Subject: robot for disinfecting door handles

We run hygiene for a group of hospitals and offices. Night staff wipe several hundred door handles by hand, and some get missed. We need a robot that drives to each door and treats its handle: a wheeled base with a jointed arm.

The sprayer is our own tool. It weighs up to 3 kg and needs an ISO 9409-1-50-4-M6 mounting face. Handles sit 1,000 to 1,100 mm above the floor. With the tool pointing level, that face must reach at least 500 mm past the front of the vehicle.

Corridors are tight. Without the arm, the vehicle may be 900 mm long and 800 mm wide, and the arm must fold within that width. It must shift sideways along a door without driving off and coming back. Our lifts allow 220 kg. We want 0.8 m/s, 5 mm door sills, and two hours between charges. All use is indoors and dry.

People walk past. From full speed the robot must stop within 0.5 m of noticing someone on any side, and the arm must feel a push along its length.

Our existing arm controller goes on board: 19-inch, two units high, 483 x 355 x 89 mm, 7 kg. It takes 230 V and gives the arm 48 V, 600 W at most. We want to open and repair every joint ourselves, so a sealed, bought-in arm is out. Site staff will change the batteries without a hoist, with no single lift over 12 kg.

We need four robots a year. A small machine-building workshop with two fitters will make them, and there is no money for steel moulds or dies. Please aim for less than €70,000 each, parts and labour.

---

**From door handle to layout**

1. **Load cases.** I estimate base 115 kg, box 42 kg and arm 18 kg: 175 kg, or 178 kg with the tool.
   - On a rigid frame two diagonal wheels may carry everything: 178 × 9.81 / 2 = 873 N each.
   - A 180 mm wheel meets a 5 mm sill with a lever of √(90² − 85²) = 29.6 mm, so it needs 26 N m.
   - Stretched out, the arm's moving links (about 13 kg at 0.38 m) and the tool (3 kg at 0.86 m) ask about 75 N m of the shoulder, and 3 N m more for each 100 mm that the tool's centre stands off its mounting face.

2. **Moving sideways: four steered wheels.** A differential base must drive off and return to shift sideways. Mecanum wheels push sideways properly only while all four carry load, which a rigid frame on a sill can't promise. A steered wheel goes where it points. The modules stand on 480 x 380 mm.

3. **No wires below the steering.** A hub motor would need slip rings for endless steering. Here both servos lie on top of each module, and the drive shaft runs down the hollow steering column to a bevel pair.
   - Drive: 15:1 and 2:1 give 14 N m rated and 30 N m peak, enough for the sill. 570°/s gives 0.9 m/s.
   - Steering: dragging a locked wheel, 49 mm off its axis, takes 0.6 × 873 × 0.049 = 26 N m for a moment. The servo and its 2:1 spur pair give 25 N m rated and 50 N m peak.

4. **Batteries in a drawer.** Four 12 V 28 Ah lead batteries give 1.3 kWh. Lithium would save weight, but the 220 kg limit leaves room for lead, and the price favours it. They hang low, between the wheels, in a case 257 mm wide. A steering wheel sweeps 108 mm from its axis and passes the case by about 3 mm. Two telescopic slides carry the case out 425 mm, which brings all four batteries clear of the box, and each 9.4 kg battery then lifts out alone.

5. **Shoulder at handle height, near the front.** The controller and electronics form a box between base and arm. Its lid at 669 mm puts the shoulder axis at 1,002 mm. From there the wrist reaches 719 mm, and a level tool face 107 mm further. With the arm 184 mm ahead of centre, the face comes 612 mm past the foremost scanner corner at the lowest handle, where the wrist hangs 90 mm below the shoulder. A central arm would manage only 428 mm.

**Seven joints that feel a push**

6. **Torque sensing at every output.** Motor current would also show a push, but friction in a 100:1 gear hides small ones. Each joint therefore ends in a 7075 ring with six gauged spokes. In a large one, 87 N m puts 87 / (6 × 0.0295) = 490 N on each 8 x 5.5 mm spoke, a peak shear of 17 MPa.

7. **Two gear sizes, three modules.**

| Joints | Worst static need | Motor × 100, before losses | Rated | Gear's repeated peak |
|---|---|---|---|---|
| J1 to J4 | 75 N m (J2) | 125 N m | 87 N m | 204 N m |
| J5 to J7 | about 7 N m | 25 N m | 12 N m | 37 N m |

   J5 needs little torque but carries the forearm's tilt, so it pairs the small gear with the large 50 x 66 x 8 crossed roller bearing.

8. **A brake that slips before the gear suffers.** A sprung bolt drops between the teeth of a star on the rotor. The star slips at 1.3 N m, which is 130 N m at a large joint: above the 110 N m drive peak, below the gear's 204 N m. Small joints slip at 25 N m.

9. **Cast links under printed covers.** Five links are hollow shapes with cables inside. Milling them from solid wastes metal and can't reach the hollows; die casting needs the dies we can't buy. Sand casting in A356 gives walls down to 3.5 mm. A shoulder neck narrows to about 76 x 32 mm with 4 mm walls, where 110 N m gives some 14 MPa. Holes and corners raise that; I estimate under 60 MPa at rated torque, still to be tested. The short wrist link is open enough to mill.

**Stopping and supply**

10. **Two scanners on a diagonal**, 270° each, see all round. A stop ramps the base down in 0.3 s: 0.9 × 0.3 / 2 = 0.135 m, plus 0.135 m for an assumed 0.15 s reaction. That takes 178 × 3 × 0.09 / 4 = 12 N m per wheel, within the rating. Where only two diagonal wheels carry, each takes 24 N m, within the 30 N m peak.

11. **Tipping.** With the wheels steered to their worst side and the arm stretched forward, arm and tool tip with about 74 N m. The base and box hold with 157 × 9.81 × 0.191 = 294 N m. That is at rest; a stop adds 178 × 3 = 534 N at the centre of mass. Driving sideways, with the wheels 190 mm out and the arm stretched that way, the robot tips if that centre lies above about 0.47 m. I estimate it at about 0.35 m, to be checked on the first robot.

12. **Cables.** The 48 V pack feeds a 24 V converter, an inverter for the controller and, through two contactors, the servo amplifiers. In the arm, two power cores and a data cable run from board to board through hollow shafts. Sleeves of 11.4 mm bore (6.7 mm in J5 to J7) keep them off the steel. Each power core ends in its own pin, so a finished lead passes through and a joint comes off with nothing cut. Under the lid, the leads of its stop button and enabling switch would hang free for over 330 mm, so both are tied about halfway to a 60 mm hexagon post under the arm plate.

**Bought**

Gear sets, frameless motors, bearings, brake solenoids, servo gearmotors, bevel pairs, treads, batteries, slides, scanners, amplifiers, computers, inverter, buttons and screws.

**Making four a year**

- Module housings, heads and swivels: 6061, milled. One corner plan, symmetric about its diagonal, serves all four corners.
- Columns, shafts, axles and hubs: C45, turned, with bearing seats ground.
- Panels, deck and floor plate: laser-cut aluminium. Battery case: folded steel. Flat shapes and straight folds need no dies of their own.
- Box frame: four sawn slot profiles between two 15 mm plates.
- Links 1 to 5: sand-cast, seats milled. Flat ledges inside the shoulder necks give the drill a square start.
- Joint housings: 6061, turned, so the bores come out concentric.
- Covers: PA12, printed with 2.5 mm walls and painted.

**Assembly**

1. Build each axle on the bench and slide it into its swivel between shims; add lid, column, drive shaft and wheel.
2. Fit the battery drawer and the electronics to the floor plate.
3. Screw on the module housings, hang the swivels in them, and fit steering gears, heads and servos; add deck and panels.
4. Build the box frame, controller, shelf, arm plate with its lead post, and lid; tie the lid's two thinner leads to the post.
5. Build and try seven joint modules on the bench.
6. Screw down the foot. Add links and joints outward, threading the leads; long drivers reach the hub screws through holes in the links. Close the covers, then the box's side panels.
7. Connect the batteries and test every stop.

For service, the batteries draw out sideways, and J1's board comes out through the foot into the box.

**Check against the brief**

| Target | Verdict |
|---|---|
| 900 x 800 mm | Met: 784 x 684 over the scanners; the arm folds lengthwise within the width, at most 130 mm to either side |
| 220 kg | Met by estimate, 175 kg; to be weighed |
| 3 kg tool, 500 mm reach | Reach met, 612 mm; shoulder 75 of 87 N m with the tool's centre at its mounting face, to be tested; the wrist's 7 of 12 N m let that centre stand off only about 170 mm, so I must ask where it lies |
| ISO tool face, own controller | Met: four M6 on a 50 mm circle; room for 483 x 355 x 89 mm, and 230 V from a 1,000 W inverter |
| Sideways travel | Met: all four wheels steer through 90° in half a second |
| 0.8 m/s | Met: 0.9 |
| 5 mm sill | Takes 26 of 30 N m peak, a thin margin; the battery case clears it by 6 mm; to be tested |
| Stop in 0.5 m | About 0.27 m worked out; to be tested |
| Two hours | About three at an assumed 300 W and 70 % of the charge; to be tested |
| Feels a push | To be tested; a push aimed straight at an axis gives that joint no torque |
| 12 kg lift | Met: 9.4 kg |
| Own repair of every joint | To be tested: each joint unscrews, but stator, rotor and wave generator are bonded in, and the gauges onto their rings; so I supply with the robots a spare motor with its gear set, ready bonded, in both sizes, and a gauged ring for each of the three modules |
| €70,000 | Not shown: quotes and hours are still to be added up; lead batteries, sand castings, printed covers and flat sheet serve it |

Weak spots I still have to close:

- There is no suspension, so a wheel can lift on an uneven floor. How uneven the floors are is still to be asked; if the base loses grip or rocks there, one pair of wheels needs a rocker.
- The arm isn't sealed, so the sprayer must not wet it. Mist will drift back all the same and can short the 48 V boards, so the arm needs a closed, washable sleeve; how warm the joints then run, and how light a push they still feel against its pull, are to be tested.
- No hard stop backs any joint's range. A control fault could turn a joint until its live leads tear, so each needs a fixed stop just past its range, worked out for the drive's peak and the arm's swing.
- Without power, a joint moves only when pushed through its slip ring, with about 200 N at the wrist. Someone pinned may not manage that, so every joint needs a hand release for the brake bolt that works through the closed sleeve, used with the arm held, because it can sink once the bolt is out.
- The data cable still needs a bush at two torque sensors. Its shape has to be worked out, because the gauges' lead enters the cable tube at the same place.

The model below still lacks the sleeve, the fixed stops, the hand releases and the bushes. All four hold up its release.

design.py (build123d, millimetres) builds the pieces and their assembly, and ends with product, the parts list, where each made piece names the folder of its shop programs. Its other words: bodies: what moves as one, the first standing still; joins: how the copies of a body hold; joints: a tree, each at 0 in the pose drawn; couples: gears, screws, belts and cables; rolls: how it runs on the floor; cables: drawn only; order: each copy with the way it comes from, and how far; show: about six seconds of the product at work; along: threaded on before the wire is fixed; yearly: how many are made in a year; spec: the ratings, loads, sizes and flows of such a product; drives: what moves each axis; tools: tool points with their payload; tolerances: datums, sizes and fits that matter, by piece. Part 1 of 5:

FILE: design.py
"""Disinfection robot: a four-wheel-steered base, an equipment box and a seven-axis torque-sensing arm."""

import functools
import math
from bisect import bisect
from collections import defaultdict
from contextlib import contextmanager
from dataclasses import dataclass, replace
from itertools import accumulate

from build123d import *


# All screws in metal get threadlocker; those of the joints are class 12.9. A torque sensor's hub screws take 8 N m (M3: 1.8), a bearing nut 50 N m (small: 12).

X, Y, Z = Vector(1, 0, 0), Vector(0, 1, 0), Vector(0, 0, 1)
UP, DOWN = (Align.CENTER, Align.CENTER, Align.MIN), (Align.CENTER, Align.CENTER, Align.MAX)
LEAD_IN, EDGE_BREAK = 0.4, 0.3
SLIP = 0.04  # comes off a turned spigot that is pushed in by hand
EASY = 0.14  # the same, where a face is milled or heat-treated
TIGHT = 0.01  # goes onto a bearing's ground journal (k5), or comes off its bored seat (N7)
GLUE = 0.06  # comes off a bonded seat
BOND = 0.03  # the same, where it is ground to run true
CRUSH = 0.02  # goes onto what is clamped or springs
CLEARANCE = {2: 2.4, 3: 3.4, 4: 4.5, 5: 5.5, 6: 6.6, 8: 9}
CAP_HEAD = {2: 3.8, 3: 5.5, 4: 7, 5: 8.5, 6: 10, 8: 13}
BUTTON_HEAD = {3: 5.7, 4: 7.6, 5: 9.5, 6: 10.5}
COUNTERBORE = {3: 6, 4: 7.5, 5: 9, 6: 11}
SUNK_HEAD = 2.24  # ISO 10642, times the thread
PITCH = {2: 0.4, 3: 0.5, 4: 0.7, 5: 0.8, 6: 1, 8: 1.25}
BEARINGS = {6001: (12, 28, 8), 6004: (20, 42, 12), 6007: (35, 62, 14), 6008: (40, 68, 15), 6700: (10, 15, 4), 6702: (15, 21, 4), 6704: (20, 27, 4), 6801: (12, 21, 5), 6805: (25, 37, 7)}
DOWEL_L = {3: 10, 4: 12, 5: 14, 6: 24}  # ISO 2338: half of it is pressed into one piece
DOWEL_ZONE = 0.02  # the axes of paired dowel holes lie within this diameter of their places; a torque sensor's are reamed so much over, and slide on

# Wheel module: the origin is on the floor under the steering axis, the wheel is toward +Y
STEER_X, STEER_Y = 240, 190
WHEEL_D, WHEEL_W, RIM_D, WHEEL_IN = 180, 30, 158, 34
WHEEL_OUT, AXLE_Z = WHEEL_IN + WHEEL_W, WHEEL_D / 2
WHEEL_PCD, HUB_D, HUB_FACE = 36, 50, 56
SWIVEL_W, SWIVEL_TOP, SWIVEL_BACK, SWIVEL_FACE = 96, 165, -62, 26
SWIVEL_CAP_D, SWIVEL_CAP_H, SWIVEL_EDGE, SWIVEL_LID_T, SWIVEL_LID_BOSS = 56, 14, 3, 6, 44
GEAR_ROOM_W, GEAR_ROOM_TOP, GEAR_ROOM_FLOOR = 72, 142, -44
SWIVEL_LID_SCREWS = [(x, z) for x in (-42, 42) for z in (AXLE_Z, 132)] + [(0, 48)]
AXLE_D, AXLE_COLLAR, AXLE_SHOULDER = 20, 25, -9
KEY_SUNK, KEYWAY_DEPTH, AXLE_END_THREAD = {4: 2.5, 6: 3.5}, {4: 1.8, 6: 2.6}, 16  # DIN 6885, by the key's width
SHIM_T, END_FLOAT = 0.5, 0.05  # the inner shims are chosen for the bevel pair's backlash, the outer ones for the axle's float
AXLE_SEAT = BEARINGS[6004][1] + SLIP / 2  # the standing outer rings slide in by hand, so that the shims can be changed
SEAL_BORE, SEAL_D, SEAL_W = 30, 37, 4
AXLE_KEYS = [(-26, 22), (HUB_FACE - 7.1, 14)]  # middle and length of the DIN 6885 keys, 6 x 6
AXLE_KEYWAYS = [AXLE_KEYS[0], (AXLE_KEYS[1][0] + 4, AXLE_KEYS[1][1] + 8)]  # the hub's runs out at the end
BEVEL_MODULE, BEVEL_TEETH, BEVEL_FACE = 2, (15, 30), 11
COLUMN_FOOT, COLUMN_SPIGOT, COLUMN_NECK, COLUMN_FLANGE_D, COLUMN_FLANGE_T = 144, 36, 46, 80, 8
COLUMN_SCREWS = [(x, y) for x in (-31, 31) for y in (-12, 12)]
UPPER_BEARING_Z, COLUMN_TOP, COLUMN_BORE, STEER_GEAR_PCD = 239, 255, 18, 28
SNAP_RING_D, SNAP_RING_T, SNAP_RING_Z = 67.7, 1.7, 10  # of the upper bearing: a lifted wheel hangs on it
SHAFT_D, SHAFT_COLLAR, SHAFT_END, SHAFT_TOP = 12, 14, 114, 305
SHAFT_KEY_L, SHAFT_KEYS = 25, (131, 292.5)  # length and middles of the DIN 6885 keys, 4 x 4
SHAFT_KEYWAYS = [(SHAFT_KEYS[0], SHAFT_KEY_L), (SHAFT_KEYS[1] + 2, SHAFT_KEY_L + 4)]  # the upper one runs out at the end
STEER_MODULE, STEER_TEETH, STEER_GEAR_Z, STEER_GEAR_T, BACKLASH = 1.5, (24, 48), 259, 12, 0.12
PINION_Y, PINION_HUB = -STEER_MODULE * sum(STEER_TEETH) / 2, 8
HOUSING_Z, HOUSING_TOP, HEAD_FLOOR, DECK_Z = 196, 275, 283, 335
CORNER, CORNER_CUT, WING, WING_END, HEAD_WALL = 44, 14, 35, -85, 9
RETAINER_T, RETAINER_PCD, HOME_Z, HOME_L = 3, 78, 225, 70
HEAD_SCREWS = [(-72, 14), (-72, -72), (20, -76), (32, 32)]
HEAD_DOWELS = [(-72, -2), (-32, -77)]  # they centre the drive servo on its shaft
DECK_SCREWS = [(-72, WING - HEAD_WALL / 2), (WING - HEAD_WALL / 2, -72)]
FLOOR_SCREWS = [(-72, -20), (-20, -72), (-66, -58)]
PANEL_SCREW_AT, END_SCREW_Z, SIDE_SCREW_X, SIDE_SCREW_Z = -79, (204, 325), 132, (218, 314)
SERVO_W, SERVO_L, SERVO_PILOT, SERVO_FOOT, OUTPUT_D, OUTPUT_NOSE = 50, 165, 42, 9, 24, 20
SERVO_SCREWS = [(x, y) for x in (-22, -48) for y in (-20, 20)]

# Chassis
FLOOR_T, DECK_T, PANEL_T = 6, 6, 3
FLOOR_Z, BOX_Z = HOUSING_Z - FLOOR_T, DECK_Z + DECK_T
CHASSIS_X, CHASSIS_Y = STEER_X + WING, STEER_Y + WING
STAY = (20, 10)  # the bars behind the side panels' screws
STAYS = [(sx * SIDE_SCREW_X, sy * (CHASSIS_Y - STAY[1] / 2)) for sx in (-1, 1) for sy in (-1, 1)]
CASE_W, CASE_Y, CASE_Z, CASE_TOP, CASE_T = 257, (-222, 182), 11, 186, 2
SLIDE, SLIDE_WALL, SLIDE_TRAVEL = (19, 35, 400), 2, 425  # the case is a drawer on two telescopic slides: their thickness, height and length
SLIDE_Z, SLIDE_SCREW_Y, KEY_WAY = CASE_TOP - SLIDE[1] / 2, (-125, 0, 125), 12  # KEY_WAY: the holes by which their screws are reached
RAIL, RAIL_SCREW_Y = (12, 40, 280), (-110, 0, 110)  # the bars under the floor plate that carry the slides
RAIL_X = CASE_W / 2 + SLIDE[0] + RAIL[0] / 2
CLINCH_HOLE = 8.7
DOOR_W, DOOR_Z = CASE_W - 2 * CASE_T - 0.3, (CASE_Z + 2 * CASE_T + 0.5, FLOOR_Z - 2.5)  # the slit below a door vents the batteries
DOOR_FLANGE, DOOR_SCREW_IN, DOOR_SCREW_Z = 32, 20, (35, SLIDE_Z)
DOOR_SOCKET, DOOR_SOCKET_AT, DOOR_HOLE, DOOR_KNOBS, GLAND_AT = (50, 28), (60, 157), 16, [(110, 84), (110, 157)], (122, 201)
BATTERY, TERMINAL_RECESS = (125, 165, 175), (25, 15)
DIVIDER_T, LINK_NOTCH, BOOT = 1, 18, (18, 9, 5.4)  # the wall between the two rows of terminals; a boot's diameter, height and cable way
PAD, LINING = (180, 90, 50), (100, 330, 2)  # foam behind the doors, squeezed by about 30 %, and over the terminals
CASE_MIDDLE, PACK_FUSE = sum(CASE_Y) / 2, (20, 12)
STOP_Z, PANEL_HOLE = 288, 22.3
COVER_D, COVER_T, COVER_PCD, COVER_PORT, COVERS = 54, 1.5, 44, 30, [(side * 120, z) for side in (-1, 1) for z in (236, 292)]  # on each end panel
ANTENNA_Y, ANTENNA_Z, ANTENNA_L = 95, 316, 170
ANTENNA_LEANS = {"Right antenna": (-0.75, 0.64, 0.14), "Left antenna": (0.44, 0.86, 0.15)}  # across, up and out from the panel
ROUTER, ROUTER_AT, ROUTER_PORT, ANTENNA_KNEE = (56, 120, 20), (0, 305), 45, 50
SCANNER_PLUGS, PLUG_TURN, PATCH_HOLE, PATCH_D = [(38, 238), (0, 238)], 22, (-14, 324), 14
REAR_PLUGS, KEY_SWITCH_AT, CHARGE_SOCKET_AT = [(-38, 238), (0, 238)], (45, 294), (50, 258)
SCANNER_OUT, SCANNER_Z, SCANNER_W, SCANNER_BACK = 139, 166, 102, 55
SCANNER_STEPS = (49, 129, 152)  # hood, yellow body and system plug end so far above its underside
SCANNER_SEAM, DISPLAY_Z = 22, 40  # above the yellow body's underside
SCANNER_GLANDS, SCANNER_GLAND_H, SCANNER_LID = [(-20, -25), (-20, 0)], 10, SCANNER_Z + SCANNER_STEPS[2] - 5
BRACKET_Z, BRACKET_ARM, BRACKET_TOP, BRACKET_SCREW_Z = 220, 18, 275, (228, 244)  # the screws lie behind the scanner, and under the steering gear's pocket
BASE_UNITS = {  # length, width, height, and where they stand on the floor plate
    "Servo amplifier": ((70, 60, 35), [(x, y, 90) for y in (-136, 136) for x in (-108, -36, 36, 108)]),
    "Base computer": ((150, 90, 55), [(202, 0, 90)]),
    "Converter": ((110, 50, 40), [(-234, 0, 90)]),
    "Safety relay": ((100, 45, 60), [(-178, 0, 90)]),
    "Speed monitor": ((100, 40, 50), [(0, 18, 0)]),
    "Contactor": ((44, 40, 55), [(-36, 62, 0), (36, 62, 0)]),
    "Fuse block": ((100, 50, 40), [(0, -30, 0)]),
    "Precharge": ((70, 40, 30), [(-105, 0, 90)]),
    "Brake chopper": ((90, 45, 40), [(105, 0, 90)]),
}
EAR = 7  # a unit's screws stand so far beyond its ends
RISER = (0, -195, 110, 36)  # the cable way from the chassis into the box

# Equipment box
BOX_L, BOX_W, LID_Z, PLATE_T, POST = 625, 540, 669, 15, 60
BOX_FLOOR, ARM_PLATE_Z = BOX_Z + PLATE_T, LID_Z - PANEL_T - PLATE_T
POST_X, POST_Y = BOX_L / 2 - PANEL_T - POST / 2, BOX_W / 2 - PANEL_T - POST / 2
SLOT, SLOT_LIP, SLOT_ROOM, SLOT_DEPTH = 8.2, 4, 18, 12  # slot 8 profile
UPPER_SCREW_Z, LOWER_SCREW_Z, SKIRT_SCREW_X = 573, 439, 163
LID_SCREWS = [(sx * x, sy * y) for sx in (-1, 1) for sy in (-1, 1) for x, y in ((SKIRT_SCREW_X, 256), (298, 212))]
BOX_SCREWS = [(x, y) for x in (-255, 255) for y in (-90, 90)]
RACK_W, RACK_BODY, RACK_DEPTH, RACK_H, RACK_HOLES, RACK_FRONT = 483, 440, 355, 89, (465, 76.2), -150  # 19-inch rack, 2 U
RACK_BRACKET, RACK_BRACKET_T, RACK_FOOT_SCREWS, RACK_LIFT = (24, 50, 108), 4, (22, 40), 14
RACK_SOCKETS = {"network": -60, "stop": -18, "arm": 60, "mains": 120}
SHELF_LIFT, SHELF_T, PILLARS = 110, 6, [(x, y) for x in (-235, 235) for y in (-60, 180)]
SHELF_UNITS = {
    "Inverter": ((240, 170, 80), [(130, 60, 90)]),
    "Arm computer": ((200, 150, 70), [(-135, 60, 90)]),
    "Network switch": ((100, 60, 28), [(-8, 110, 90)]),
}
FAN, FAN_T, FAN_HOLES, FANS = 80, 25, 71.5, [(-110, 600), (110, 600)]
CONTROLS = {"Mode selector": (-50, 540), "Reset button": (0, 540), "Release button": (50, 540)}  # in the box's rear panel
GROMMET_AT, GROMMET_D, LID_LEADS = (-78, 135), 32, {9: (-3, -4), 5: (-2, 8), 4: (8, 1)}  # the cables that it grips
EARTH_AT = (262, -175), (17, -150)  # on the box floor, and under the arm plate
LEAD_POST_AT, LEAD_POST_L = (-41, -50), 60  # under the arm plate: the leads of the lid's stop button and enabling switch are tied to it
STOP_BOX_AT, STOP_BOX, ENABLER_AT, ENABLER = (-218, 160), (76, 76, 58), (18, 118), (76, 70, 62)

# Arm
ARM_X = -184
LINKS = [(0, 0, 333), (0, -90, 0), (0, 90, 316), (82.5, 90, 0), (-82.5, -90, 384), (0, 90, 0), (88, 90, 0)]  # offset, twist and length before each axis
POSE = [0, 23.5, -35, -121, -103.5, 126.5, 17.5]
RANGES = [(-166, 166), (-101, 101), (-166, 166), (-176, -4), (-166, 166), (-1, 215), (-166, 166)]
ELBOW_OFFSET, WRIST_OFFSET, FLANGE_Z = LINKS[3][0], LINKS[6][0], 107
TUBE_R, WRIST_R, WALL, SEAM = 55, 44, 2.5, 0.5  # SEAM: half the gap between two links
SHOULDER_SEAM, ELBOW_SEAM, FOREARM_SEAM, WRIST_SEAM = 192, 124, 260, 51.5
FOOT_SEAM = LINKS[0][2] - SHOULDER_SEAM
REACH_OVER, BODY_R, WRIST_BODY_R, PLATE_6_T = 40, 51, 40, 16  # a large joint's output face lies REACH_OVER inside the next link
CAST_WALL, FOREARM_WALL, DRUM_L, SKIRT_T, WEB_T, WRIST_DRUM_R = 4, 3.5, 38, 4.5, 10, 37
BARREL_L, BARREL_T, TUNNEL_D, TUNNEL_AT = 52, 7.5, 26, (28, -39)  # an elbow's barrel, and the cables' way through its neck
CABLE_WINDOW, CABLE_WINDOW_Z, BOARD_WINDOW, DRIVER_HOLE, DRIVER_WAY = 20, -68, 72, 10, 210
LEDGE_W, LEDGE_Z = 14.4, (-91, -108, -119)  # the flat ledges inside a shoulder's neck, on which the drill starts the three rows of driver holes
J6_FACE, J7_FACE = 45, 74  # the wrist's output faces from their joints' origins
FOOT_T, FOOT_COLUMN_SUNK = 12, 2
FOOT_SCREWS, FOOT_UNDER_SCREWS = [(-104, -81), (-104, 81)], [(16, -62), (16, 62)]  # four M8: two from above, and two under the shell from inside the box
FOOT_DOWELS = [(-70, -50), (-70, 50)]
FOOT_HATCH = 70  # the first joint's board comes out through foot, lid and arm plate
FOOT_PLAN, FOOT_NOSE_R = [(33, 91), (-108, 95), (-154, 48)], 73  # one half
POD, POD_Y, POD_DRAFT = [(29, 0), (18, 88), (-46, 82), (-88, 62), (-91, 0)], 86, 8
POD_SOCKETS, LIGHT_X, MAIN_SOCKET_Z = [(-39, 43, 12), (-18, 40, 8), (-2, 37, 8)], 10, 36
ELBOW_TOP, ELBOW_CAP, ELBOW_END = -16, 84, 110
VENT_R, VENT_W, VENT_MIDDLE, VENT_SPREAD, INSET_HOLE = 56, 4, 143, 13, (21, 0)  # the slot in the rim of an elbow's cap, with a screw at each end
WRIST_CAP, CAP_GAP, WRIST_END, WRIST_RING_W, KEYPAD_Z, KEYPAD_TILT, KEYPAD_D = 37, 0.4, 55, 10, 73, 14, 70
CAP_NOSE, NOSE_ROOT = [(-18, -41), (-31, -30), (-45, -18.5), (-56, -10.5), (-63, -3.5), (-65.5, 4), (-63, 11), (-55, 18), (-45, 23.5), (-35, 29), (-18, 42)], -37  # where the wrist's skin lies flat, its cap has a square edge
RIM_LAND = [(48, -10), (39, -10), (26, -14.5), (0, -18.5), (-12, -27)]  # x from J6 and y of the land on the rim round the forearm's end
GRIP_REACH, GRIP_W, GRIP_Z, GRIP_TURN, HAND_END = 92, 58, (66, 98), 45, 99
FLANGE_D, FLANGE_PCD, FLANGE_BORE = 63, 50, 31.5  # ISO 9409-1-50-4-M6
TOOL_SOCKET_L = 20
PAD_D, RECESS_D, RECESS_FLOOR, CLAMP_FLOOR = 10, 6.4, 2, 3
BOARD_D, BOARD_BORE, BOARD_T, BOARD_PCD, BOARD_POST = 58, 19, 1.6, 50, 14
BOARD_NOTCH, NOTCH_ANGLES = (4, 4.5), (68, 248)  # depth and width of the ways for the brake's and the motor's leads
THERMAL_PAD, THERMAL_PAD_FREE = (7, 20, 3), 4  # as fitted between the board and a land of the end shield, and its thickness when free
LAND_D, LAND_BORE, LAND_FILLET = 62, 43, 6.5  # the collar that the lands are milled from; the brake's star passes through it
PLUG_R, PLUG_H, BUS_PITCH, MOTOR_PITCH = 22.5, 6.3, 6.8, 4  # all plugs stand on the board's outer face; each power core has a pin of its own
SIGNAL_PLUGS, SIGNAL_PLUG_H = {"brake": (3.5, 22.5), "gauges": (-5, 22.5)}, 4.3
DISC_D, DISC_T, DISC_GAP, DISC_HUB, DISC_TRACK_R = 34.5, 2, 1.4, 4, 13.5  # an encoder's disc lies DISC_GAP from the board
TUBE_FLAT, FLAT_TURN, MAGNET_SCREW_L = 0.25, 45, 4  # the output disc's set screw bears on a flat of the cable tube
LINER_LIP, GUIDE_EYE, GUIDE_T, GUIDE_PILLAR = 0.5, 7, 2.3, 7.5
GUIDE_Z = DISC_GAP + DISC_T + DISC_HUB + LINER_LIP + 0.3  # the cable guide's underside, over the board's face
STAR_T, STAR_TEETH, TOOTH_H, DROP_ANGLE, SLIP_RING_T = 4, 4, 3.2, 60, 0.5  # the bolt can drop while the star turns through DROP_ANGLE
BOLT, BOLT_BOX, BOLT_Z, BOLT_STROKE, BUSH_D = (4, 11, 2), (12, 10, 10), 6, 3.5, 5.5
RETAINER_GAP, ROLLER_RETAINER_T, ROTOR_RETAINER_T, ROTOR_LIP = 0.15, 3, 2, 1  # a retainer clamps an outer ring, which is 0 to 0.12 under its width, across this gap
NUT_T, NUT_PITCH, RELIEF = 3, 0.5, (1, 0.4)  # the ring nut on a roller ring's inner ring; width and depth of its thread's relief
WAVE_ROOM, WAVE_FREE, WAVE_PRESS, WAVES, TUBE_SEAL_W = 1.5, 2.5, 0.1, 3, 3  # a wave washer's fitted and free height

# Sections of the shells. A row: inner y, z; outer y, z; half width; fullness inside and outside (2 is an ellipse)
FOOT_ROWS = [(71, 8, -151, 8, 76, 2.4, 2.8), (69, 30, -149, 30, 74, 2.3, 2.8), (66, 50, -143, 50, 71, 2.3, 2.8), (63, 70, -125, 70, 67, 2.2, 2.6), (60, 89, -92, 89, 62, 2.1, 2.3),
             (57, 108, -67, 108, 58, 2, 2.1), (55, 128, -56, 128, 55, 2, 2), (55, FOOT_SEAM - SEAM, -55, FOOT_SEAM - SEAM, 55, 2, 2)]
SHOULDER_ROWS = [(55, SEAM - SHOULDER_SEAM, -55, SEAM - SHOULDER_SEAM, 55, 2, 2), (55, -172, -55, -172, 55, 2, 2), (55, -150, -55, -152, 55, 2, 2), (55, -126, -57, -130, 55, 2, 2),
                 (47, -107, -65, -106, 54, 2, 2), (26, -93, -82, -80, 52, 2.1, 2), (6, -82, -107, -54, 52, 2.3, 2.2), (-4, -72, -126, -24, 53, 2.4, 2.6), (-7, -64, -130, 8, 55, 2.4, 3),
                 (-7, -59, -122, 38, 55, 2.2, 2.9), (-6, -56.5, -98, 53, 55, 2.1, 2.3), (-4.5, -55.5, -65, 55, 55, 2, 2), (-2.5, -55, -32, 55, 55, 2, 2), (-SEAM, -55, -SEAM, 55, 55, 2, 2)]
FOREARM_ROWS = [(-55, SEAM - FOREARM_SEAM, 55, SEAM - FOREARM_SEAM, 55, 2, 2), (-55, -240, 55, -249, 55, 2, 2), (-53, -218, 55, -238, 55, 2, 2), (-37, -196, 59, -226, 54, 2.1, 2),
                (-5, -180, 69, -208, 50, 2.3, 2.1), (27, -166, 81, -188, 45, 2.5, 2.3), (50, -144, 93, -158, 41, 2.7, 2.5), (62, -112, 103, -120, 38, 2.8, 2.6), (64, -80, 108, -76, 38, 2.8, 2.6),
                (60, -59, 114, -30, 41, 2.5, 2.6), (53, -50, 118, 12, 43, 2.3, 2.6), (45, -46, 102, 39, 44, 2.1, 2.3), (37, -44.5, 70, 44, 44, 2, 2), (29, -44, 45, 44, 44, 2, 2), (22, -44, 22, 44, 44, 2, 2)]
STRIP_EDGE = [(60, -215), (70, -181), (82, -113), (87, -47), (80, -6), (64, 28), (50, 50)]  # y, z where the dark cover meets the forearm's shells
STRIP_SCREWS, FOREARM_SIDE_SCREW = [(100.5, -112), (107, -45)], (34.5, 83, -112)
STRIP_END, STRIP_BEVEL = [(22, *STRIP_EDGE[0], 55), (33, 65.5, -198, 33), (39, *STRIP_EDGE[1], 5)], 9  # x, y, z and lean of that seam at the cover's narrow end, where it turns to stay square to the skin
SHOULDER_CLAMPS = [(-72, -81, 19, 215), (-123, 11, 26, 175), (-66, 48, 16, 90), (18, -95, 19, 60)]  # y, z of the screws that join two halves; x and way of the notch that opens each recess
NOTCH_W = 5

# Sections of the castings' necks, in the same form; the elbow's is turned by ELBOW_NECK_TURN
SHOULDER_NECK = [(49, -147, -49, -147, 49, 2, 2), (43, -132, -50, -132, 48, 2, 2), (13, -105, -56, -105, 46, 2.4, 2.2), (-9, -80, -59, -80, 43, 2.8, 2.6), (-21, -58, -57, -58, 41, 3.2, 3.2), (-23, -40, -55, -40, 39, 3.5, 3.5),
                 (-23, -22, -55, -22, 38, 3.5, 3.5)]
ELBOW_NECK, ELBOW_NECK_TURN = [(50, -72, -50, -72, 50, 2, 2), (66, -60, -49, -60, 47, 1.6, 2), (84, -49, -28, -49, 39, 1.7, 2), (94, -37, 4, -37, 32, 2, 2), (92, -22, 26, -22, 24, 2.2, 2.2), (88, -4, 50, -4, 15, 2, 2)], -44
FOREARM_NECK = [(-49, -234, 49, -234, 49, 2, 2), (-47, -220, 52, -225, 48, 2, 2), (-32, -200, 59, -215, 47, 2.1, 2), (-2, -185, 68, -200, 44, 2.3, 2.1), (30, -170, 78, -183, 40, 2.5, 2.3), (54, -146, 89, -156, 36, 2.7, 2.5),
                (66.5, -113, 98.5, -119, 33.5, 2.8, 2.6), (68.5, -80, 103, -77, 33.5, 2.8, 2.6), (66, -57, 106, -38, 34, 2.5, 2.6), (62, -44, 106, 0, 35, 2.3, 2.4), (58, -37, 92, 28, 35, 2.1, 2.2), (54, -35, 70, 35, 35, 2, 2),
                (49, -35, 49, 35, 35, 2, 2)]


@dataclass(frozen=True)
class Joint:
    """One size of joint module. z = 0 is the torque sensor's output face."""

    name: str
    front: str  # the size of its output bearing
    rear: str  # the size of its gear and motor
    sensor_d: float
    sensor_t: float
    rim_pcd: float
    rim_screw: int
    pilot_d: float
    spoke: tuple  # length and width
    hub_pcd: float
    hub_screw: int
    hub_angles: tuple
    hub_dowels: tuple  # angle and radius: unlike radii, so that the sensor goes on one way only
    roller: tuple  # crossed roller bearing: bore, outside, width
    retainer_screws: int
    housing_d: float
    flange_d: float
    flange_pcd: float
    flange_t: float
    screws: tuple  # lengths at the rim, hub and flange
    cup_z: float
    gear_d: float
    gear_l: float
    spline_t: float
    spline_pcd: float
    spline_screws: int
    cup_d: float
    cup_room: float
    cup_bore: float
    cup_pcd: float
    cup_screws: tuple  # count, thread and length
    bearing: int
    rotor_seat: float
    stator: tuple  # bore, outside, stack
    tube_bearing: int
    seal_d: float
    motor_screw: float
    wave_t: float
    liner: tuple  # bore and outside
    lands: tuple  # where the end shield cools the board; a small motor's board needs only air
    nut_pin: float

    opening = property(lambda j: j.hub_pcd + CAP_HEAD[j.hub_screw] + 2.5)
    roller_z = property(lambda j: j.sensor_t + ROLLER_RETAINER_T + 1)
    roller_end = property(lambda j: j.roller_z + j.roller[2])
    hub_z = property(lambda j: j.sensor_t)
    tube_z = property(lambda j: j.hub_z - PILOT_H)
    spigot_d = property(lambda j: j.tube_d + 5)
    boss_d = property(lambda j: j.cup_pcd + CAP_HEAD[j.cup_screws[1]] + 2)  # the cup is backed only here; its diaphragm is free
    gear_end = property(lambda j: j.cup_z + j.gear_l)
    spline_z = property(lambda j: j.gear_end - j.spline_t)
    seat = property(lambda j: j.gear_end + ROTOR_RETAINER_T)  # the face that bears on the link
    flange_z = property(lambda j: j.seat - j.flange_t)
    stack_z = property(lambda j: j.seat + BEARINGS[j.bearing][2] + ROTOR_LIP + 3)
    rear_z = property(lambda j: j.stack_z + j.stator[2] + 4)
    motor_end = property(lambda j: j.rear_z + 2)
    back = property(lambda j: j.rear_z + max(6, BEARINGS[j.bearing][2] + 1))
    star_z = property(lambda j: j.back + BOLT_Z - STAR_T / 2)
    star_r = property(lambda j: BEARINGS[j.bearing][1] / 2 + 2)
    board_z = property(lambda j: j.back + BOARD_POST)
    land_z = property(lambda j: j.board_z - THERMAL_PAD[2])
    shaft_end = property(lambda j: j.board_z - DISC_GAP - DISC_T)
    tube_d = property(lambda j: BEARINGS[j.tube_bearing][0])
    tube_end = property(lambda j: j.board_z + BOARD_T + DISC_GAP + DISC_T + DISC_HUB)
    end_seat = property(lambda j: BEARINGS[j.bearing][0] - 1)
    lead_r = property(lambda j: min(j.stator[1] / 2 - 4, 26))


LARGE = Joint(
    name="L", front="L", rear="L",
    sensor_d=84, sensor_t=8, rim_pcd=74, rim_screw=4, pilot_d=64, spoke=(4, 8), hub_pcd=40, hub_screw=5, hub_angles=(0, 45, 135, 180, 225, 315), hub_dowels=((90, 21), (270, 19)),
    roller=(50, 66, 8), retainer_screws=8, housing_d=82, flange_d=102, flange_pcd=93.5, flange_t=16, screws=(12, 16, 25),
    cup_z=24, gear_d=85, gear_l=34, spline_t=10, spline_pcd=75, spline_screws=12, cup_d=62, cup_room=68, cup_bore=20, cup_pcd=30, cup_screws=(8, 6, 12),
    bearing=6805, rotor_seat=28, stator=(42, 69, 18), tube_bearing=6702, seal_d=21, motor_screw=60, wave_t=0.5, liner=(11.4, 12.7), lands=(10, 190, 280), nut_pin=2,
)
SMALL_REAR = dict(
    rear="S", flange_t=10.5, gear_d=60, gear_l=12.5, spline_t=5, spline_pcd=54, spline_screws=6, cup_d=43, cup_room=47, cup_bore=15, cup_pcd=22, cup_screws=(6, 3, 10),
    bearing=6704, rotor_seat=22, stator=(30, 46, 11), tube_bearing=6700, seal_d=14, motor_screw=45, wave_t=0.3, liner=(6.7, 7.7), lands=(),
)
SMALL = Joint(
    name="S", front="S", sensor_d=62, sensor_t=7, rim_pcd=54, rim_screw=3, pilot_d=46, spoke=(3, 4), hub_pcd=25, hub_screw=3, hub_angles=(60, 120, 240, 300), hub_dowels=((0, 13.5), (180, 12)),
    roller=(35, 46, 5), retainer_screws=6, housing_d=60, flange_d=77, flange_pcd=68.5, screws=(10, 12, 16), cup_z=20, nut_pin=1.4, **SMALL_REAR,
)
MEDIUM = replace(LARGE, name="M", spoke=(4, 3), screws=(12, 16, 20), cup_z=26, **SMALL_REAR)  # the forearm tilts on the large bearing, and the small gear turns it
PILOT_H, SENSOR_RECESS, CUP_T, RATIO = 1.5, 2.5, 3, 100
RATINGS = {"L": {"rated": 87, "peak": 110, "speed": 150}, "S": {"rated": 12, "peak": 24, "speed": 180}}
SEAT_IN = LARGE.seat - REACH_OVER  # a large joint's seat lies so far inside its own link
STUB_SEAT = SEAT_IN - ELBOW_SEAM
J5_FACE = MEDIUM.seat - STUB_SEAT - LINKS[4][2]


# Features


def at(origin, way=Z, across=None):
    return Location(Plane(origin=origin, z_dir=way, x_dir=across))


def circle_of(pcd, z, way=Z, start=0, count=6):
    return [Rot(0, 0, start + 360 * k / count) * at((pcd / 2, 0, z), way, X) for k in range(count)]


def spots(points, z, way=Z):
    return [at((x, y, z), way, X) for x, y in points]


def radial(radius, z, angles):
    return [Rot(0, 0, angle) * at((radius, 0, z), X, Y) for angle in angles]


def moved(place, places):
    return [place * p for p in places]


def holes(places, d, depth):
    """Holes that go down from each place. Tapped holes are drawn at their major diameter."""
    with Locations(*places):
        Cylinder(d / 2, depth, align=DOWN, mode=Mode.SUBTRACT)


def counterbored(places, size, depth, sink):
    holes(places, CLEARANCE[size], depth)
    holes(places, COUNTERBORE[size], sink)


def countersunk(places, size, depth):
    holes(places, CLEARANCE[size], depth)
    with Locations(*places):
        Cone(size / 2, SUNK_HEAD * size / 2, (SUNK_HEAD - 1) * size / 2, align=DOWN, mode=Mode.SUBTRACT)


def dowel_holes(places, d):
    holes(places, d, DOWEL_L[d] / 2 + 2)


def bored(place, d, depth):
    holes([place], d, depth)
    with Locations(place):
        Cone(d / 2 - LEAD_IN, d / 2 + LEAD_IN, 2 * LEAD_IN, align=DOWN, mode=Mode.SUBTRACT)


def half_section(points, lead_in=LEAD_IN):
    """The sketch of a turned piece, from diameters and heights, with its outer corners chamfered."""
    points = [Vector(d / 2, z) for d, z in points]
    hand = sum(a.cross(b).Z for a, b in zip(points, points[1:] + points[:1]))
    outline = []
    for a, b, c in zip(points[-1:] + points, points, points[1:] + points[:1]):
        back, on = (a - b).normalized(), (c - b).normalized()
        square = abs(back.dot(on)) < 0.01 and on.cross(back).Z * hand > 0
        size = min(lead_in, (a - b).length / 3, (c - b).length / 3)
        outline += [b + back * size, b + on * size] if square and b.X > 0 and size > 0.15 else [b]
    with BuildSketch(Plane.XZ) as section:
        Polygon(*outline, align=None)
    return section.sketch


def turned(points, lead_in=LEAD_IN):
    with BuildPart() as part:
        revolve(half_section(points, lead_in), Axis.Z)
    return part.part


def ring(bore, outside, z0, z1, lead_in=LEAD_IN):
    return turned([(bore, z0), (outside, z0), (outside, z1), (bore, z1)], lead_in)


def corner_at(sketch, *points):
    return [sketch.vertices().sort_by_distance(p)[0] for p in points]


# Flowing skins

RING = 40  # points round a section


def eased(rows, count):
    """Rows at even steps, on curves that pass through the given ones and never overshoot them."""
    steps = [max(abs(v - u) for u, v in zip(a, b)) ** 0.6 for a, b in zip(rows, rows[1:])]
    rates = [[(v - u) / h for u, v in zip(a, b)] for a, b, h in zip(rows, rows[1:], steps)]
    slopes = [rates[0], *([2 * p * q / (p + q) if p * q > 0 else 0 for p, q in zip(a, b)] for a, b in zip(rates, rates[1:])), rates[-1]]
    for i in range(count):
        s, k = i * sum(steps) / (count - 1), 0
        while k < len(steps) - 1 and s > steps[k]:
            s, k = s - steps[k], k + 1
        t, h = s / steps[k], steps[k]
        yield [(1 + 2 * t) * (1 - t) ** 2 * a + t * (1 - t) ** 2 * h * p + t * t * (3 - 2 * t) * b + t * t * (t - 1) * h * q for a, b, p, q in zip(rows[k], rows[k + 1], slopes[k], slopes[k + 1])]


def spaced(line, count=RING, closed=True, shift=0.0):
    """Points at even distances along a line."""
    line = [*line, line[0]] if closed else line
    run = [0, *accumulate(math.dist(a, b) for a, b in zip(line, line[1:]))]
    spots = [(min(bisect(run, s := run[-1] * (k + shift) / (count - (not closed))), len(run) - 1) - 1, s) for k in range(count)]
    return [tuple(u + (v - u) * (s - run[i]) / (run[i + 1] - run[i]) for u, v in zip(line[i], line[i + 1])) for i, s in spots]


def ovals(rows, count=30):
    """Sections that are symmetric about x = 0."""
    rings = []
    for yi, zi, yo, zo, half, ni, no in eased(rows, count):
        line = []
        for k in range(360):
            c, s = math.cos(math.radians(k)), math.sin(math.radians(k))
            n = ni if c > 0 else no
            r = (abs(c) ** n + abs(s) ** n) ** (-1 / n)
            line.append((half * r * s, (yi + yo + (yi - yo) * r * c) / 2, (zi + zo + (zi - zo) * r * c) / 2))
        rings.append(spaced(line, shift=0.3))
    return rings


def drum(start, end, radius, end_edge, end_radius=None, start_edge=None):
    """The distance from a cylinder or cone with rounded edges."""
    length = math.dist(start, end)
    way = [(b - a) / length for a, b in zip(start, end)]

    def distance(p):
        along = sum((u - a) * w for u, a, w in zip(p, start, way))
        size = radius + ((end_radius or radius) - radius) * min(max(along / length, 0), 1)
        edge = start_edge if start_edge and along < length - end_edge else end_edge
        out = math.sqrt(max(math.dist(p, start) ** 2 - along**2, 0)) - size + edge
        past = abs(along - length / 2) - length / 2 + edge
        return math.hypot(max(out, 0), max(past, 0)) + min(max(out, past), 0) - edge

    return distance


def blended(drums, blend, rows, count=38):
    """Sections drawn tight round drums that flow into each other. A row: a section's centre x, y, z, and its turn about X and Y."""
    def distance(p):
        near = drums[0](p)
        for other in drums[1:]:
            d = other(p)
            near = min(near, d) - max(1 - abs(near - d) / blend, 0) ** 3 * blend / 6
        return near

    def settled(p):
        for _ in range(2):
            d = distance(p)
            slope = [(distance([u + 0.01 * (i == j) for j, u in enumerate(p)]) - d) / 0.01 for i in range(3)]
            p = tuple(u - d * g / max(sum(g * g for g in slope), 0.5) for u, g in zip(p, slope))
        return p

    def relaxed(rings):
        middle = lambda below, ring, above, k: [(2 * p + a + b + c + d) / 6 for p, a, b, c, d in zip(ring[k], ring[k - 1], ring[(k + 1) % RING], below[k], above[k])]
        return [rings[0], *([settled(middle(*three, k)) for k in range(RING)] for three in zip(rings, rings[1:], rings[2:])), rings[-1]]

    rings = []
    for *centre, about_x, about_y in eased(rows, count):
        plane, line = Plane(Location(centre, (about_x, about_y, 0))), []
        for k in range(120):
            p, way = centre, tuple(plane.x_dir * math.sin(math.radians(3 * k)) + plane.y_dir * math.cos(math.radians(3 * k)))
            while (d := distance(p)) < -0.005:
                p = [u - d * w for u, w in zip(p, way)]
            line.append(p)
        rings.append(spaced(line, shift=0.3))
    for _ in range(10):
        rings = [list(ring) for ring in zip(*(spaced(line, count, closed=False) for line in zip(*relaxed(rings))))]
        rings[1:-1] = [[settled(p) for p in spaced(ring)] for ring in rings[1:-1]]
    for _ in range(12):
        rings = relaxed(rings)
    return rings


def doubled(line, before, after):
    """A point between each two of the line, on the curve through them."""
    wide = [before, *line, after]
    return [line[0], *(p for a, b, c, d in zip(wide, wide[1:], wide[2:], wide[3:]) for p in (((b + c) * 9 - a - d) / 16, c))]


def lofted(rings, wall=0, shut=False):
    """The solid through the sections; with a wall, the room inside it, which runs past the ends unless the last is shut."""
    rings = [[Vector(p) for p in ring] for ring in rings]
    net, last, first = [], len(rings) - 1, rings[0]
    hand = math.copysign(1, (first[10] - first[30]).cross(first[0] - first[20]).dot(rings[1][0] + rings[1][20] - first[0] - first[20]))
    for i, ring in enumerate(rings):
        axis, points = (ring[10] - ring[30]).cross(ring[0] - ring[20]).normalized() * hand, []
        for k, p in enumerate(ring):
            along = rings[i + 1][k] - rings[i - 1][k] if 0 < i < last else axis
            inward = (ring[(k + 1) % RING] - ring[k - 1]).cross(along).normalized() * hand
            points.append(p + (inward * 0.4 - axis) * wall if shut and i == last else p + inward * wall + axis * 0.5 * bool(wall) * ((i == last) - (i == 0)))
        net.append(doubled([*points, points[0]], points[-1], points[1]))
    net = list(zip(*(doubled(line, line[0] * 2 - line[1], line[-1] * 2 - line[-2]) for line in zip(*net))))
    side = Face.make_surface_from_array_of_points(net, tol=0.25, min_deg=3, max_deg=3)
    rims = [e for e in side.edges() if (e @ 0 - e @ 1).length < 0.01]
    return Solid(Shell([side, *(Face(Wire([e])) for e in rims)]))


# Standard parts


def make_cap_screw(d, length):
    with BuildPart() as screw:
        revolve(half_section([(0, -length), (d, -length), (d, 0), (CAP_HEAD[d], 0), (CAP_HEAD[d], d), (0, d)], 0.06 * d), Axis.Z)
        with BuildSketch(Plane.XY.offset(d)):
            RegularPolygon(0.4 * d, 6, major_radius=False)
        extrude(amount=-0.55 * d, mode=Mode.SUBTRACT)
    return screw.part


def make_button_screw(d, length):
    head, high = BUTTON_HEAD[d], 0.55 * d
    with BuildPart() as screw:
        revolve(half_section([(0, -length), (d, -length), (d, 0), (head, 0), (head, 0.15 * high), (0.8 * head, 0.65 * high), (0.45 * head, high), (0, high)], 0), Axis.Z)
        with BuildSketch(Plane.XY.offset(high)):
            RegularPolygon(0.31 * d, 6, major_radius=False)
        extrude(amount=-0.6 * high, mode=Mode.SUBTRACT)
    return screw.part


def make_sunk_screw(d, length):
    with BuildPart() as screw:
        revolve(half_section([(0, -length), (d, -length), (d, (1 - SUNK_HEAD) * d / 2), (SUNK_HEAD * d, 0), (0, 0)], 0), Axis.Z)
        with BuildSketch():
            RegularPolygon(0.31 * d, 6, major_radius=False)
        extrude(amount=-0.4 * d, mode=Mode.SUBTRACT)
    return screw.part


def make_tapping_screw(length):
    with BuildPart() as screw:
        revolve(half_section([(0, -length), (0.6, -length), (2.9, 2.3 - length), (2.9, 0), (5.5, 0), (5.5, 1.4), (3.6, 2.4), (0, 2.4)], 0), Axis.Z)
        with BuildSketch(Plane.XY.offset(2.4)):
            Rectangle(2.8, 0.7)
            Rectangle(0.7, 2.8)
        extrude(amount=-1.2, mode=Mode.SUBTRACT)
    return screw.part


def make_set_screw(d, length):
    return ring(0, d, -length, 0, d / 10)


def make_dowel(d):
    return ring(0, d, 0, DOWEL_L[d], d / 10)


def make_key(length, width=6):
    with BuildPart() as key:
        with BuildSketch():
            SlotOverall(length, width)
        extrude(amount=width)
    return key.part


def make_clinch_nut():
    return turned([(6, -0.9), (8.7, -0.9), (8.7, 0), (11, 0), (11, 4), (6, 4)], 0)


def ball_track(number, play):
    bore, outside, width = BEARINGS[number]
    return ring(bore + 1, bore + 0.65 * (outside - bore) + 2 * play, 0.3 * width - play, 0.7 * width + play, 0)


def make_inner_ring(number):
    bore, outside, width = BEARINGS[number]
    with BuildPart() as inner:
        add(ring(bore, bore + 0.32 * (outside - bore), 0, width, 0.3))
        if number in (LARGE.bearing, SMALL.bearing):
            add(ball_track(number, 0))
    return inner.part


def make_outer_ring(number):
    bore, outside, width = BEARINGS[number]
    with BuildPart() as outer:
        add(ring(bore + 0.32 * (outside - bore) + 0.1, outside, 0, width, 0.3))
        if number in (LARGE.bearing, SMALL.bearing):
            add(ball_track(number, 0.03), mode=Mode.SUBTRACT)
    return outer.part


def make_snap_ring_outer():
    with BuildPart() as outer:
        add(make_outer_ring(6007))
        add(ring(BEARINGS[6007][1] - 1, SNAP_RING_D, SNAP_RING_Z, SNAP_RING_Z + SNAP_RING_T, 0))
    return outer.part


def make_post(d, length, stud, flats):
    """A hexagon spacer with a stud below and a thread above."""
    with BuildPart() as post:
        with BuildSketch():
            RegularPolygon(flats / 2, 6, major_radius=False)
        extrude(amount=length)
        Cylinder(d / 2, stud, align=DOWN)
        holes([Pos(0, 0, length)], d, 2.5 * d)
    return post.part


def make_panel_nut(d):
    with BuildPart() as nut:
        with BuildSketch():
            RegularPolygon(d / 2 + 2.5, 6, major_radius=False)
            Circle(d / 2, mode=Mode.SUBTRACT)
        extrude(amount=-4)
    return nut.part


# Wheel module


def swivel_outline(plane, width=SWIVEL_W, top=SWIVEL_TOP, corner=4):
    with BuildSketch(plane) as outline:
        with Locations((0, AXLE_Z)):
            Circle(width / 2)
            Rectangle(width, top - AXLE_Z, align=(Align.CENTER, Align.MIN))
        fillet(outline.vertices().group_by(Axis.Y)[-1], corner)
    return outline.sketch


def across(y):
    return Plane.XZ.offset(-y)


def on_axle(y, way=Y):
    return at((0, y, AXLE_Z), way, X)


def lid_screws(y):
    return [at((x, y, z), Y, X) for x, z in SWIVEL_LID_SCREWS]


def make_swivel_housing():
    _, seat, width = BEARINGS[6004]
    with BuildPart() as housing:
        extrude(swivel_outline(across(SWIVEL_FACE)), SWIVEL_FACE - SWIVEL_BACK)
        fillet(housing.edges().group_by(Axis.Y)[0], SWIVEL_EDGE)
        with Locations(on_axle(SWIVEL_BACK, -Y)):
            Cylinder(SWIVEL_CAP_D / 2, SWIVEL_CAP_H, align=UP)
        fillet(housing.edges().group_by(Axis.Y)[0], 5)
        extrude(swivel_outline(across(SWIVEL_FACE), GEAR_ROOM_W, GEAR_ROOM_TOP, 12), SWIVEL_FACE - GEAR_ROOM_FLOOR, mode=Mode.SUBTRACT)
        bored(on_axle(GEAR_ROOM_FLOOR), AXLE_SEAT, width + SHIM_T)
        holes([on_axle(GEAR_ROOM_FLOOR)], seat - 8, width + 2)
        bored(Pos(0, 0, SWIVEL_TOP), COLUMN_SPIGOT, SWIVEL_TOP - GEAR_ROOM_TOP)
        holes(spots(COLUMN_SCREWS, SWIVEL_TOP), 6, 16)
        holes(lid_screws(SWIVEL_FACE), 4, 14)
    return housing.part


def make_swivel_lid():
    width = BEARINGS[6004][2]
    with BuildPart() as lid:
        extrude(swivel_outline(across(SWIVEL_FACE)), -SWIVEL_LID_T)
        extrude(swivel_outline(across(SWIVEL_FACE), GEAR_ROOM_W - 0.1, GEAR_ROOM_TOP - 0.05, 12), 2)
        with Locations(on_axle(SWIVEL_FACE)):
            Cylinder(SWIVEL_CAP_D / 2, SWIVEL_LID_BOSS - SWIVEL_FACE, align=UP)
        bored(on_axle(SWIVEL_FACE - 2, -Y), AXLE_SEAT, width + 2 + END_FLOAT + SHIM_T)
        bored(on_axle(SWIVEL_LID_BOSS), SEAL_D, 7)
        countersunk(lid_screws(SWIVEL_FACE + SWIVEL_LID_T), 4, SWIVEL_LID_T)
    return lid.part


def make_shim():
    """DIN 988: it bears on the outer ring only."""
    return ring(30, BEARINGS[6004][1] - 0.2, 0, SHIM_T, 0)


def key_seats(d, width, ways):
    """The floors of keyways along z, in a shaft's +x side."""
    with BuildSketch(Plane.YZ.offset(d / 2 - KEY_SUNK[width])) as seats:
        for middle, length in ways:
            with Locations((0, middle)):
                SlotOverall(length, width, rotation=90)
    return seats.sketch


def make_axle():
    """Along z, which is the module's y."""
    inner_end, outer_end, journal = GEAR_ROOM_FLOOR - BEARINGS[6004][2], HUB_FACE - 0.5, AXLE_D + TIGHT
    with BuildPart() as axle:
        revolve(half_section([(0, inner_end), (journal, inner_end), (journal, AXLE_SHOULDER), (AXLE_COLLAR, AXLE_SHOULDER), (AXLE_COLLAR, SWIVEL_FACE), (journal, SWIVEL_FACE), (journal, outer_end), (0, outer_end)]), Axis.Z)
        holes([Pos(0, 0, outer_end)], 6, AXLE_END_THREAD)
        extrude(key_seats(AXLE_D, 6, AXLE_KEYWAYS), AXLE_D, mode=Mode.SUBTRACT)
    return axle.part


def keyway(bore, width):
    with BuildSketch() as way:
        Rectangle(bore / 2 + KEYWAY_DEPTH[width], width, align=(Align.MIN, Align.CENTER))
    return way.sketch

def make_wheel_hub():
    nose = SWIVEL_FACE + BEARINGS[6004][2]
    with BuildPart() as hub:
        revolve(half_section([(AXLE_D + TIGHT + SLIP, nose), (27, nose), (27, nose + 1), (SEAL_BORE, nose + 1), (SEAL_BORE, HUB_FACE - 10), (HUB_D - SLIP, HUB_FACE - 10), (HUB_D - SLIP, HUB_FACE), (AXLE_D + TIGHT + SLIP, HUB_FACE)]), Axis.Z)
        extrude(keyway(AXLE_D, 6), HUB_FACE, mode=Mode.SUBTRACT)
        holes(circle_of(WHEEL_PCD, HUB_FACE, start=30), 5, 10)
    return hub.part


def make_wheel_disc():
    web = HUB_FACE - 2
    with BuildPart() as disc:
        revolve(half_section([(0, HUB_FACE), (HUB_D, HUB_FACE), (HUB_D, web), (RIM_D - 14, web), (RIM_D - 14, WHEEL_IN), (RIM_D, WHEEL_IN), (RIM_D, WHEEL_OUT), (0, WHEEL_OUT)]), Axis.Z)
        counterbored(circle_of(WHEEL_PCD, WHEEL_OUT, start=30), 5, WHEEL_OUT - HUB_FACE, 5)
        countersunk([Pos(0, 0, WHEEL_OUT)], 6, WHEEL_OUT - HUB_FACE)
    return disc.part


def make_tread():
    with BuildPart() as tread:
        with BuildSketch(Plane.XZ) as section:
            with Locations(((RIM_D + GLUE) / 2, WHEEL_IN)):
                Rectangle((WHEEL_D - RIM_D - GLUE) / 2, WHEEL_W, align=Align.MIN)
            fillet(section.vertices().group_by(Axis.X)[-1], 6)
        revolve(axis=Axis.Z)
    return tread.part


def make_shaft_seal():
    face, middle = SWIVEL_LID_BOSS, (SEAL_BORE + SEAL_D) / 2
    return turned([(SEAL_BORE, face - SEAL_W / 2), (middle, face - SEAL_W / 2), (middle, face - SEAL_W), (SEAL_D, face - SEAL_W), (SEAL_D, face), (SEAL_BORE, face)], 0)


def bevel_gear(teeth, mate, bore, front, hub, nose, back):
    """A straight bevel gear with its apex at the origin and its hub toward +z."""
    cone, slant = math.atan2(teeth, mate), BEVEL_MODULE * math.hypot(teeth, mate) / 2
    toe, pitch_r, pressure = 1 - BEVEL_FACE / slant, slant * math.tan(cone), math.radians(20)
    spot = lambda h, side=0.0: Vector(slant * math.sin(cone) + h * math.cos(cone), side, slant * math.cos(cone) - h * math.sin(cone))
    involute = lambda a: math.tan(a) - a
    half = lambda h: (pitch_r + h) * ((math.pi * BEVEL_MODULE / 2 - 0.25) / (2 * pitch_r) + involute(pressure) - involute(math.acos(min(1, pitch_r * math.cos(pressure) / (pitch_r + h)))))
    heights = [BEVEL_MODULE * f for f in (-1.5, -0.5, 0.25, 0.9)]
    heel = [spot(h, half(h)) for h in heights] + [spot(h, -half(h)) for h in heights[::-1]]
    tooth = Solid.make_loft([Wire.make_polygon([p * f for p in heel]) for f in (toe + 0.01, 0.99)], ruled=True)
    root, under = spot(-1.25 * BEVEL_MODULE), spot(-2.2 * BEVEL_MODULE)
    with BuildPart() as gear:
        revolve(half_section([(bore, front), (2 * root.X * toe - 1, front), (2 * root.X * toe, root.Z * toe), (2 * root.X, root.Z), (2 * under.X, under.Z), (hub, under.Z + 1), (hub, back - 2), (nose, back - 2), (nose, back), (bore, back)], 0), Axis.Z)
        with PolarLocations(0, teeth):
            add(tooth)
    return gear.part


def make_bevel_pinion():
    """Pressed on and keyed; the teeth's thrust holds it against the bearing."""
    nose = COLUMN_FOOT - AXLE_Z
    with BuildPart() as pinion:
        add(bevel_gear(*BEVEL_TEETH, SHAFT_D - TIGHT, 20.5, 24, 16, nose))
        extrude(Pos(0, 0, nose) * keyway(SHAFT_D, 4), -SHAFT_KEY_L - 1, mode=Mode.SUBTRACT)
    return pinion.part


def make_bevel_wheel():
    with BuildPart() as wheel:
        add(bevel_gear(*BEVEL_TEETH[::-1], AXLE_D + TIGHT + SLIP / 2, -AXLE_SHOULDER, 40, 26, -GEAR_ROOM_FLOOR))
        extrude(keyway(AXLE_D, 6), -GEAR_ROOM_FLOOR, mode=Mode.SUBTRACT)
    return wheel.part


def gear_dowel(z):
    return circle_of(STEER_GEAR_PCD, z, Z, 30, 1)


def make_steering_column():
    flange_top, lower, upper = SWIVEL_TOP + COLUMN_FLANGE_T, BEARINGS[6001], BEARINGS[6801]
    wide, narrow = (BEARINGS[number][0] + TIGHT for number in (6008, 6007))
    with BuildPart() as column:
        revolve(half_section([(lower[1] - TIGHT, COLUMN_FOOT), (COLUMN_SPIGOT - SLIP, COLUMN_FOOT), (COLUMN_SPIGOT - SLIP, SWIVEL_TOP), (COLUMN_FLANGE_D, SWIVEL_TOP), (COLUMN_FLANGE_D, flange_top), (COLUMN_NECK, flange_top),
                              (COLUMN_NECK, HOUSING_Z), (wide, HOUSING_Z), (wide, UPPER_BEARING_Z), (narrow, UPPER_BEARING_Z), (narrow, COLUMN_TOP), (upper[1] - TIGHT, COLUMN_TOP),
                              (upper[1] - TIGHT, COLUMN_TOP - upper[2]), (COLUMN_BORE, COLUMN_TOP - upper[2]), (COLUMN_BORE, COLUMN_FOOT + lower[2]), (lower[1] - TIGHT, COLUMN_FOOT + lower[2])]), Axis.Z)
        with Locations((0, SWIVEL_FACE + 10, SWIVEL_TOP), (0, -SWIVEL_FACE - 10, SWIVEL_TOP)):
            Box(COLUMN_FLANGE_D, 20, COLUMN_FLANGE_T, align=UP, mode=Mode.SUBTRACT)
        countersunk(spots(COLUMN_SCREWS, flange_top), 6, COLUMN_FLANGE_T)
        holes(circle_of(STEER_GEAR_PCD, COLUMN_TOP), 4, 13)
        dowel_holes(gear_dowel(COLUMN_TOP), 4)
        holes([at((-wide / 2, 0, HOME_Z), -X)], 10, 4)  # the mark that the home switch finds
    return column.part


def make_drive_shaft():
    low, high, journal = COLUMN_FOOT + BEARINGS[6001][2], COLUMN_TOP - BEARINGS[6801][2], SHAFT_D + TIGHT
    with BuildPart() as shaft:
        revolve(half_section([(0, SHAFT_END), (journal, SHAFT_END), (journal, low), (SHAFT_COLLAR, low), (SHAFT_COLLAR, high), (journal, high), (journal, SHAFT_TOP), (0, SHAFT_TOP)]), Axis.Z)
        extrude(key_seats(SHAFT_D, 4, SHAFT_KEYWAYS), SHAFT_D, mode=Mode.SUBTRACT)
    return shaft.part


def spur_teeth(teeth):
    """Involute teeth of 20 degrees; one points along +x."""
    pitch_r, pressure = STEER_MODULE * teeth / 2, math.radians(20)
    root, tip = pitch_r - 1.25 * STEER_MODULE, pitch_r + STEER_MODULE
    involute = lambda a: math.tan(a) - a
    half = lambda r: math.degrees((math.pi * STEER_MODULE / 2 - BACKLASH) / (2 * pitch_r) + involute(pressure) - involute(math.acos(min(1, pitch_r * math.cos(pressure) / r))))
    with BuildSketch(Plane.XY.offset(STEER_GEAR_Z)) as outline:
        with BuildLine():
            for k in range(teeth):
                spot = lambda r, side, k=k: Vector(r, 0).rotate(Axis.Z, 360 * k / teeth + side * half(r))
                ThreePointArc(spot(root, -1), spot(pitch_r, -1), spot(tip, -1))
                Line(spot(tip, -1), spot(tip, 1))
                ThreePointArc(spot(tip, 1), spot(pitch_r, 1), spot(root, 1))
                Line(spot(root, 1), spot(root, -1, k + 1))
        make_face()
    return outline.sketch


def make_steering_gear():
    nose = UPPER_BEARING_Z + BEARINGS[6007][2]
    with BuildPart() as gear:
        extrude(spur_teeth(STEER_TEETH[1]), STEER_GEAR_T)
        with Locations((0, 0, nose)):
            Cylinder(21.5, STEER_GEAR_Z - nose, align=UP)
        bored(at((0, 0, nose), -Z), BEARINGS[6007][0] + EASY, COLUMN_TOP - nose)
        holes([Pos(0, 0, STEER_GEAR_Z + STEER_GEAR_T)], COLUMN_BORE, STEER_GEAR_Z + STEER_GEAR_T - nose)
        counterbored(circle_of(STEER_GEAR_PCD, STEER_GEAR_Z + STEER_GEAR_T), 4, STEER_GEAR_Z + STEER_GEAR_T - COLUMN_TOP, 4.5)
        holes(gear_dowel(STEER_GEAR_Z + STEER_GEAR_T), 4, STEER_GEAR_Z + STEER_GEAR_T - COLUMN_TOP)
    return gear.part


def pinion_set_screw():
    return at((0, SHAFT_D, STEER_GEAR_Z + STEER_GEAR_T + PINION_HUB / 2), Y, X)


def make_steering_pinion():
    with BuildPart() as pinion:
        extrude(spur_teeth(STEER_TEETH[0]), STEER_GEAR_T)
        with Locations((0, 0, STEER_GEAR_Z + STEER_GEAR_T)):
            Cylinder(SHAFT_D, PINION_HUB, align=UP)
        bored(Pos(0, 0, STEER_GEAR_Z + STEER_GEAR_T + PINION_HUB), SHAFT_D + SLIP / 2, STEER_GEAR_T + PINION_HUB)
        extrude(keyway(SHAFT_D, 4), HEAD_FLOOR, mode=Mode.SUBTRACT)
        holes([pinion_set_screw()], 4, SHAFT_D)
    return pinion.part


def corner_plan(z):
    """A module's plan: symmetric about its diagonal, so that one piece serves at all four corners."""
    with BuildSketch(Plane.XY.offset(z)) as plan:
        Polygon((CORNER, -WING), (CORNER, CORNER - CORNER_CUT), (CORNER - CORNER_CUT, CORNER), (-WING, CORNER), (-CORNER, WING), (WING_END, WING), (WING_END, WING_END), (WING, WING_END), (WING, -CORNER), align=None)
        fillet(corner_at(plan, (WING_END, WING_END)), 12)
        fillet(corner_at(plan, (-WING, CORNER), (CORNER, -WING), (-CORNER, WING), (WING, -CORNER)), 10)
    return plan.sketch


def wing_screws(z):
    return [at((PANEL_SCREW_AT, WING, z), Y, X), at((WING, PANEL_SCREW_AT, z), X, Y)]


CORNER_FLAT = (2 * CORNER - CORNER_CUT) / math.sqrt(2)
HOME_FACE = at((WING_END, 0, HOME_Z), -X, Y)


def make_module_housing():
    lower, upper = BEARINGS[6008], BEARINGS[6007]
    underside, pocket = at((0, 0, HOUSING_Z), -Z), HOUSING_TOP - UPPER_BEARING_Z - SNAP_RING_Z
    with BuildPart() as housing:
        extrude(corner_plan(HOUSING_Z), HOUSING_TOP - HOUSING_Z)
        bored(underside, lower[1] - TIGHT, lower[2])
        holes([Pos(0, 0, HOUSING_TOP)], STEER_MODULE * (STEER_TEETH[1] + 4), pocket)
        bored(Pos(0, 0, HOUSING_TOP - pocket), upper[1] - TIGHT, HOUSING_TOP - HOUSING_Z)
        holes([Pos(0, PINION_Y, HOUSING_TOP)], SERVO_PILOT, pocket)
        holes(spots(HEAD_SCREWS, HOUSING_TOP), 5, 15)
        dowel_holes(spots(HEAD_DOWELS, HOUSING_TOP), 5)
        holes(circle_of(RETAINER_PCD, HOUSING_Z, -Z, 45, 4), 4, 12)
        holes(spots(FLOOR_SCREWS, HOUSING_Z, -Z), 6, 18)
        holes(wing_screws(END_SCREW_Z[0]), 5, 13)
        holes([Rot(0, 0, 45) * at((CORNER_FLAT, 0, z), X) for z in BRACKET_SCREW_Z], 6, 11.5)
        holes([HOME_FACE], CLEARANCE[8], 44)
        holes([HOME_FACE], 8, -WING_END)  # M8 x 1
    return housing.part


def servo_screws(z):
    return [p for y in (0, PINION_Y) for p in moved(Pos(0, y), spots(SERVO_SCREWS, z))]


def make_module_head():
    inside = WING - HEAD_WALL
    with BuildPart() as head:
        extrude(corner_plan(HOUSING_TOP), HEAD_FLOOR - HOUSING_TOP)
        with BuildSketch(Plane.XY.offset(HEAD_FLOOR)) as wall:
            Polygon((WING, WING), (WING_END, WING), (WING_END, inside), (inside, inside), (inside, WING_END), (WING, WING_END), align=None)
            fillet(corner_at(wall, (inside, inside)), inside)
            fillet(corner_at(wall, (WING, WING)), WING)
        extrude(amount=DECK_Z - HEAD_FLOOR)
        for y in (0, PINION_Y):
            bored(Pos(0, y, HEAD_FLOOR), SERVO_PILOT, HEAD_FLOOR - HOUSING_TOP)
        countersunk(spots(HEAD_SCREWS[:2], HEAD_FLOOR), 5, HEAD_FLOOR - HOUSING_TOP)
        counterbored(spots(HEAD_SCREWS[2:], HEAD_FLOOR), 5, HEAD_FLOOR - HOUSING_TOP, 5)
        holes(servo_screws(HEAD_FLOOR), 4, HEAD_FLOOR - HOUSING_TOP)
        holes(spots(HEAD_DOWELS, HEAD_FLOOR), 5, HEAD_FLOOR - HOUSING_TOP)
        holes(spots(DECK_SCREWS, DECK_Z), 4, 14)
        holes(wing_screws(END_SCREW_Z[1]), 5, HEAD_WALL)
    return head.part
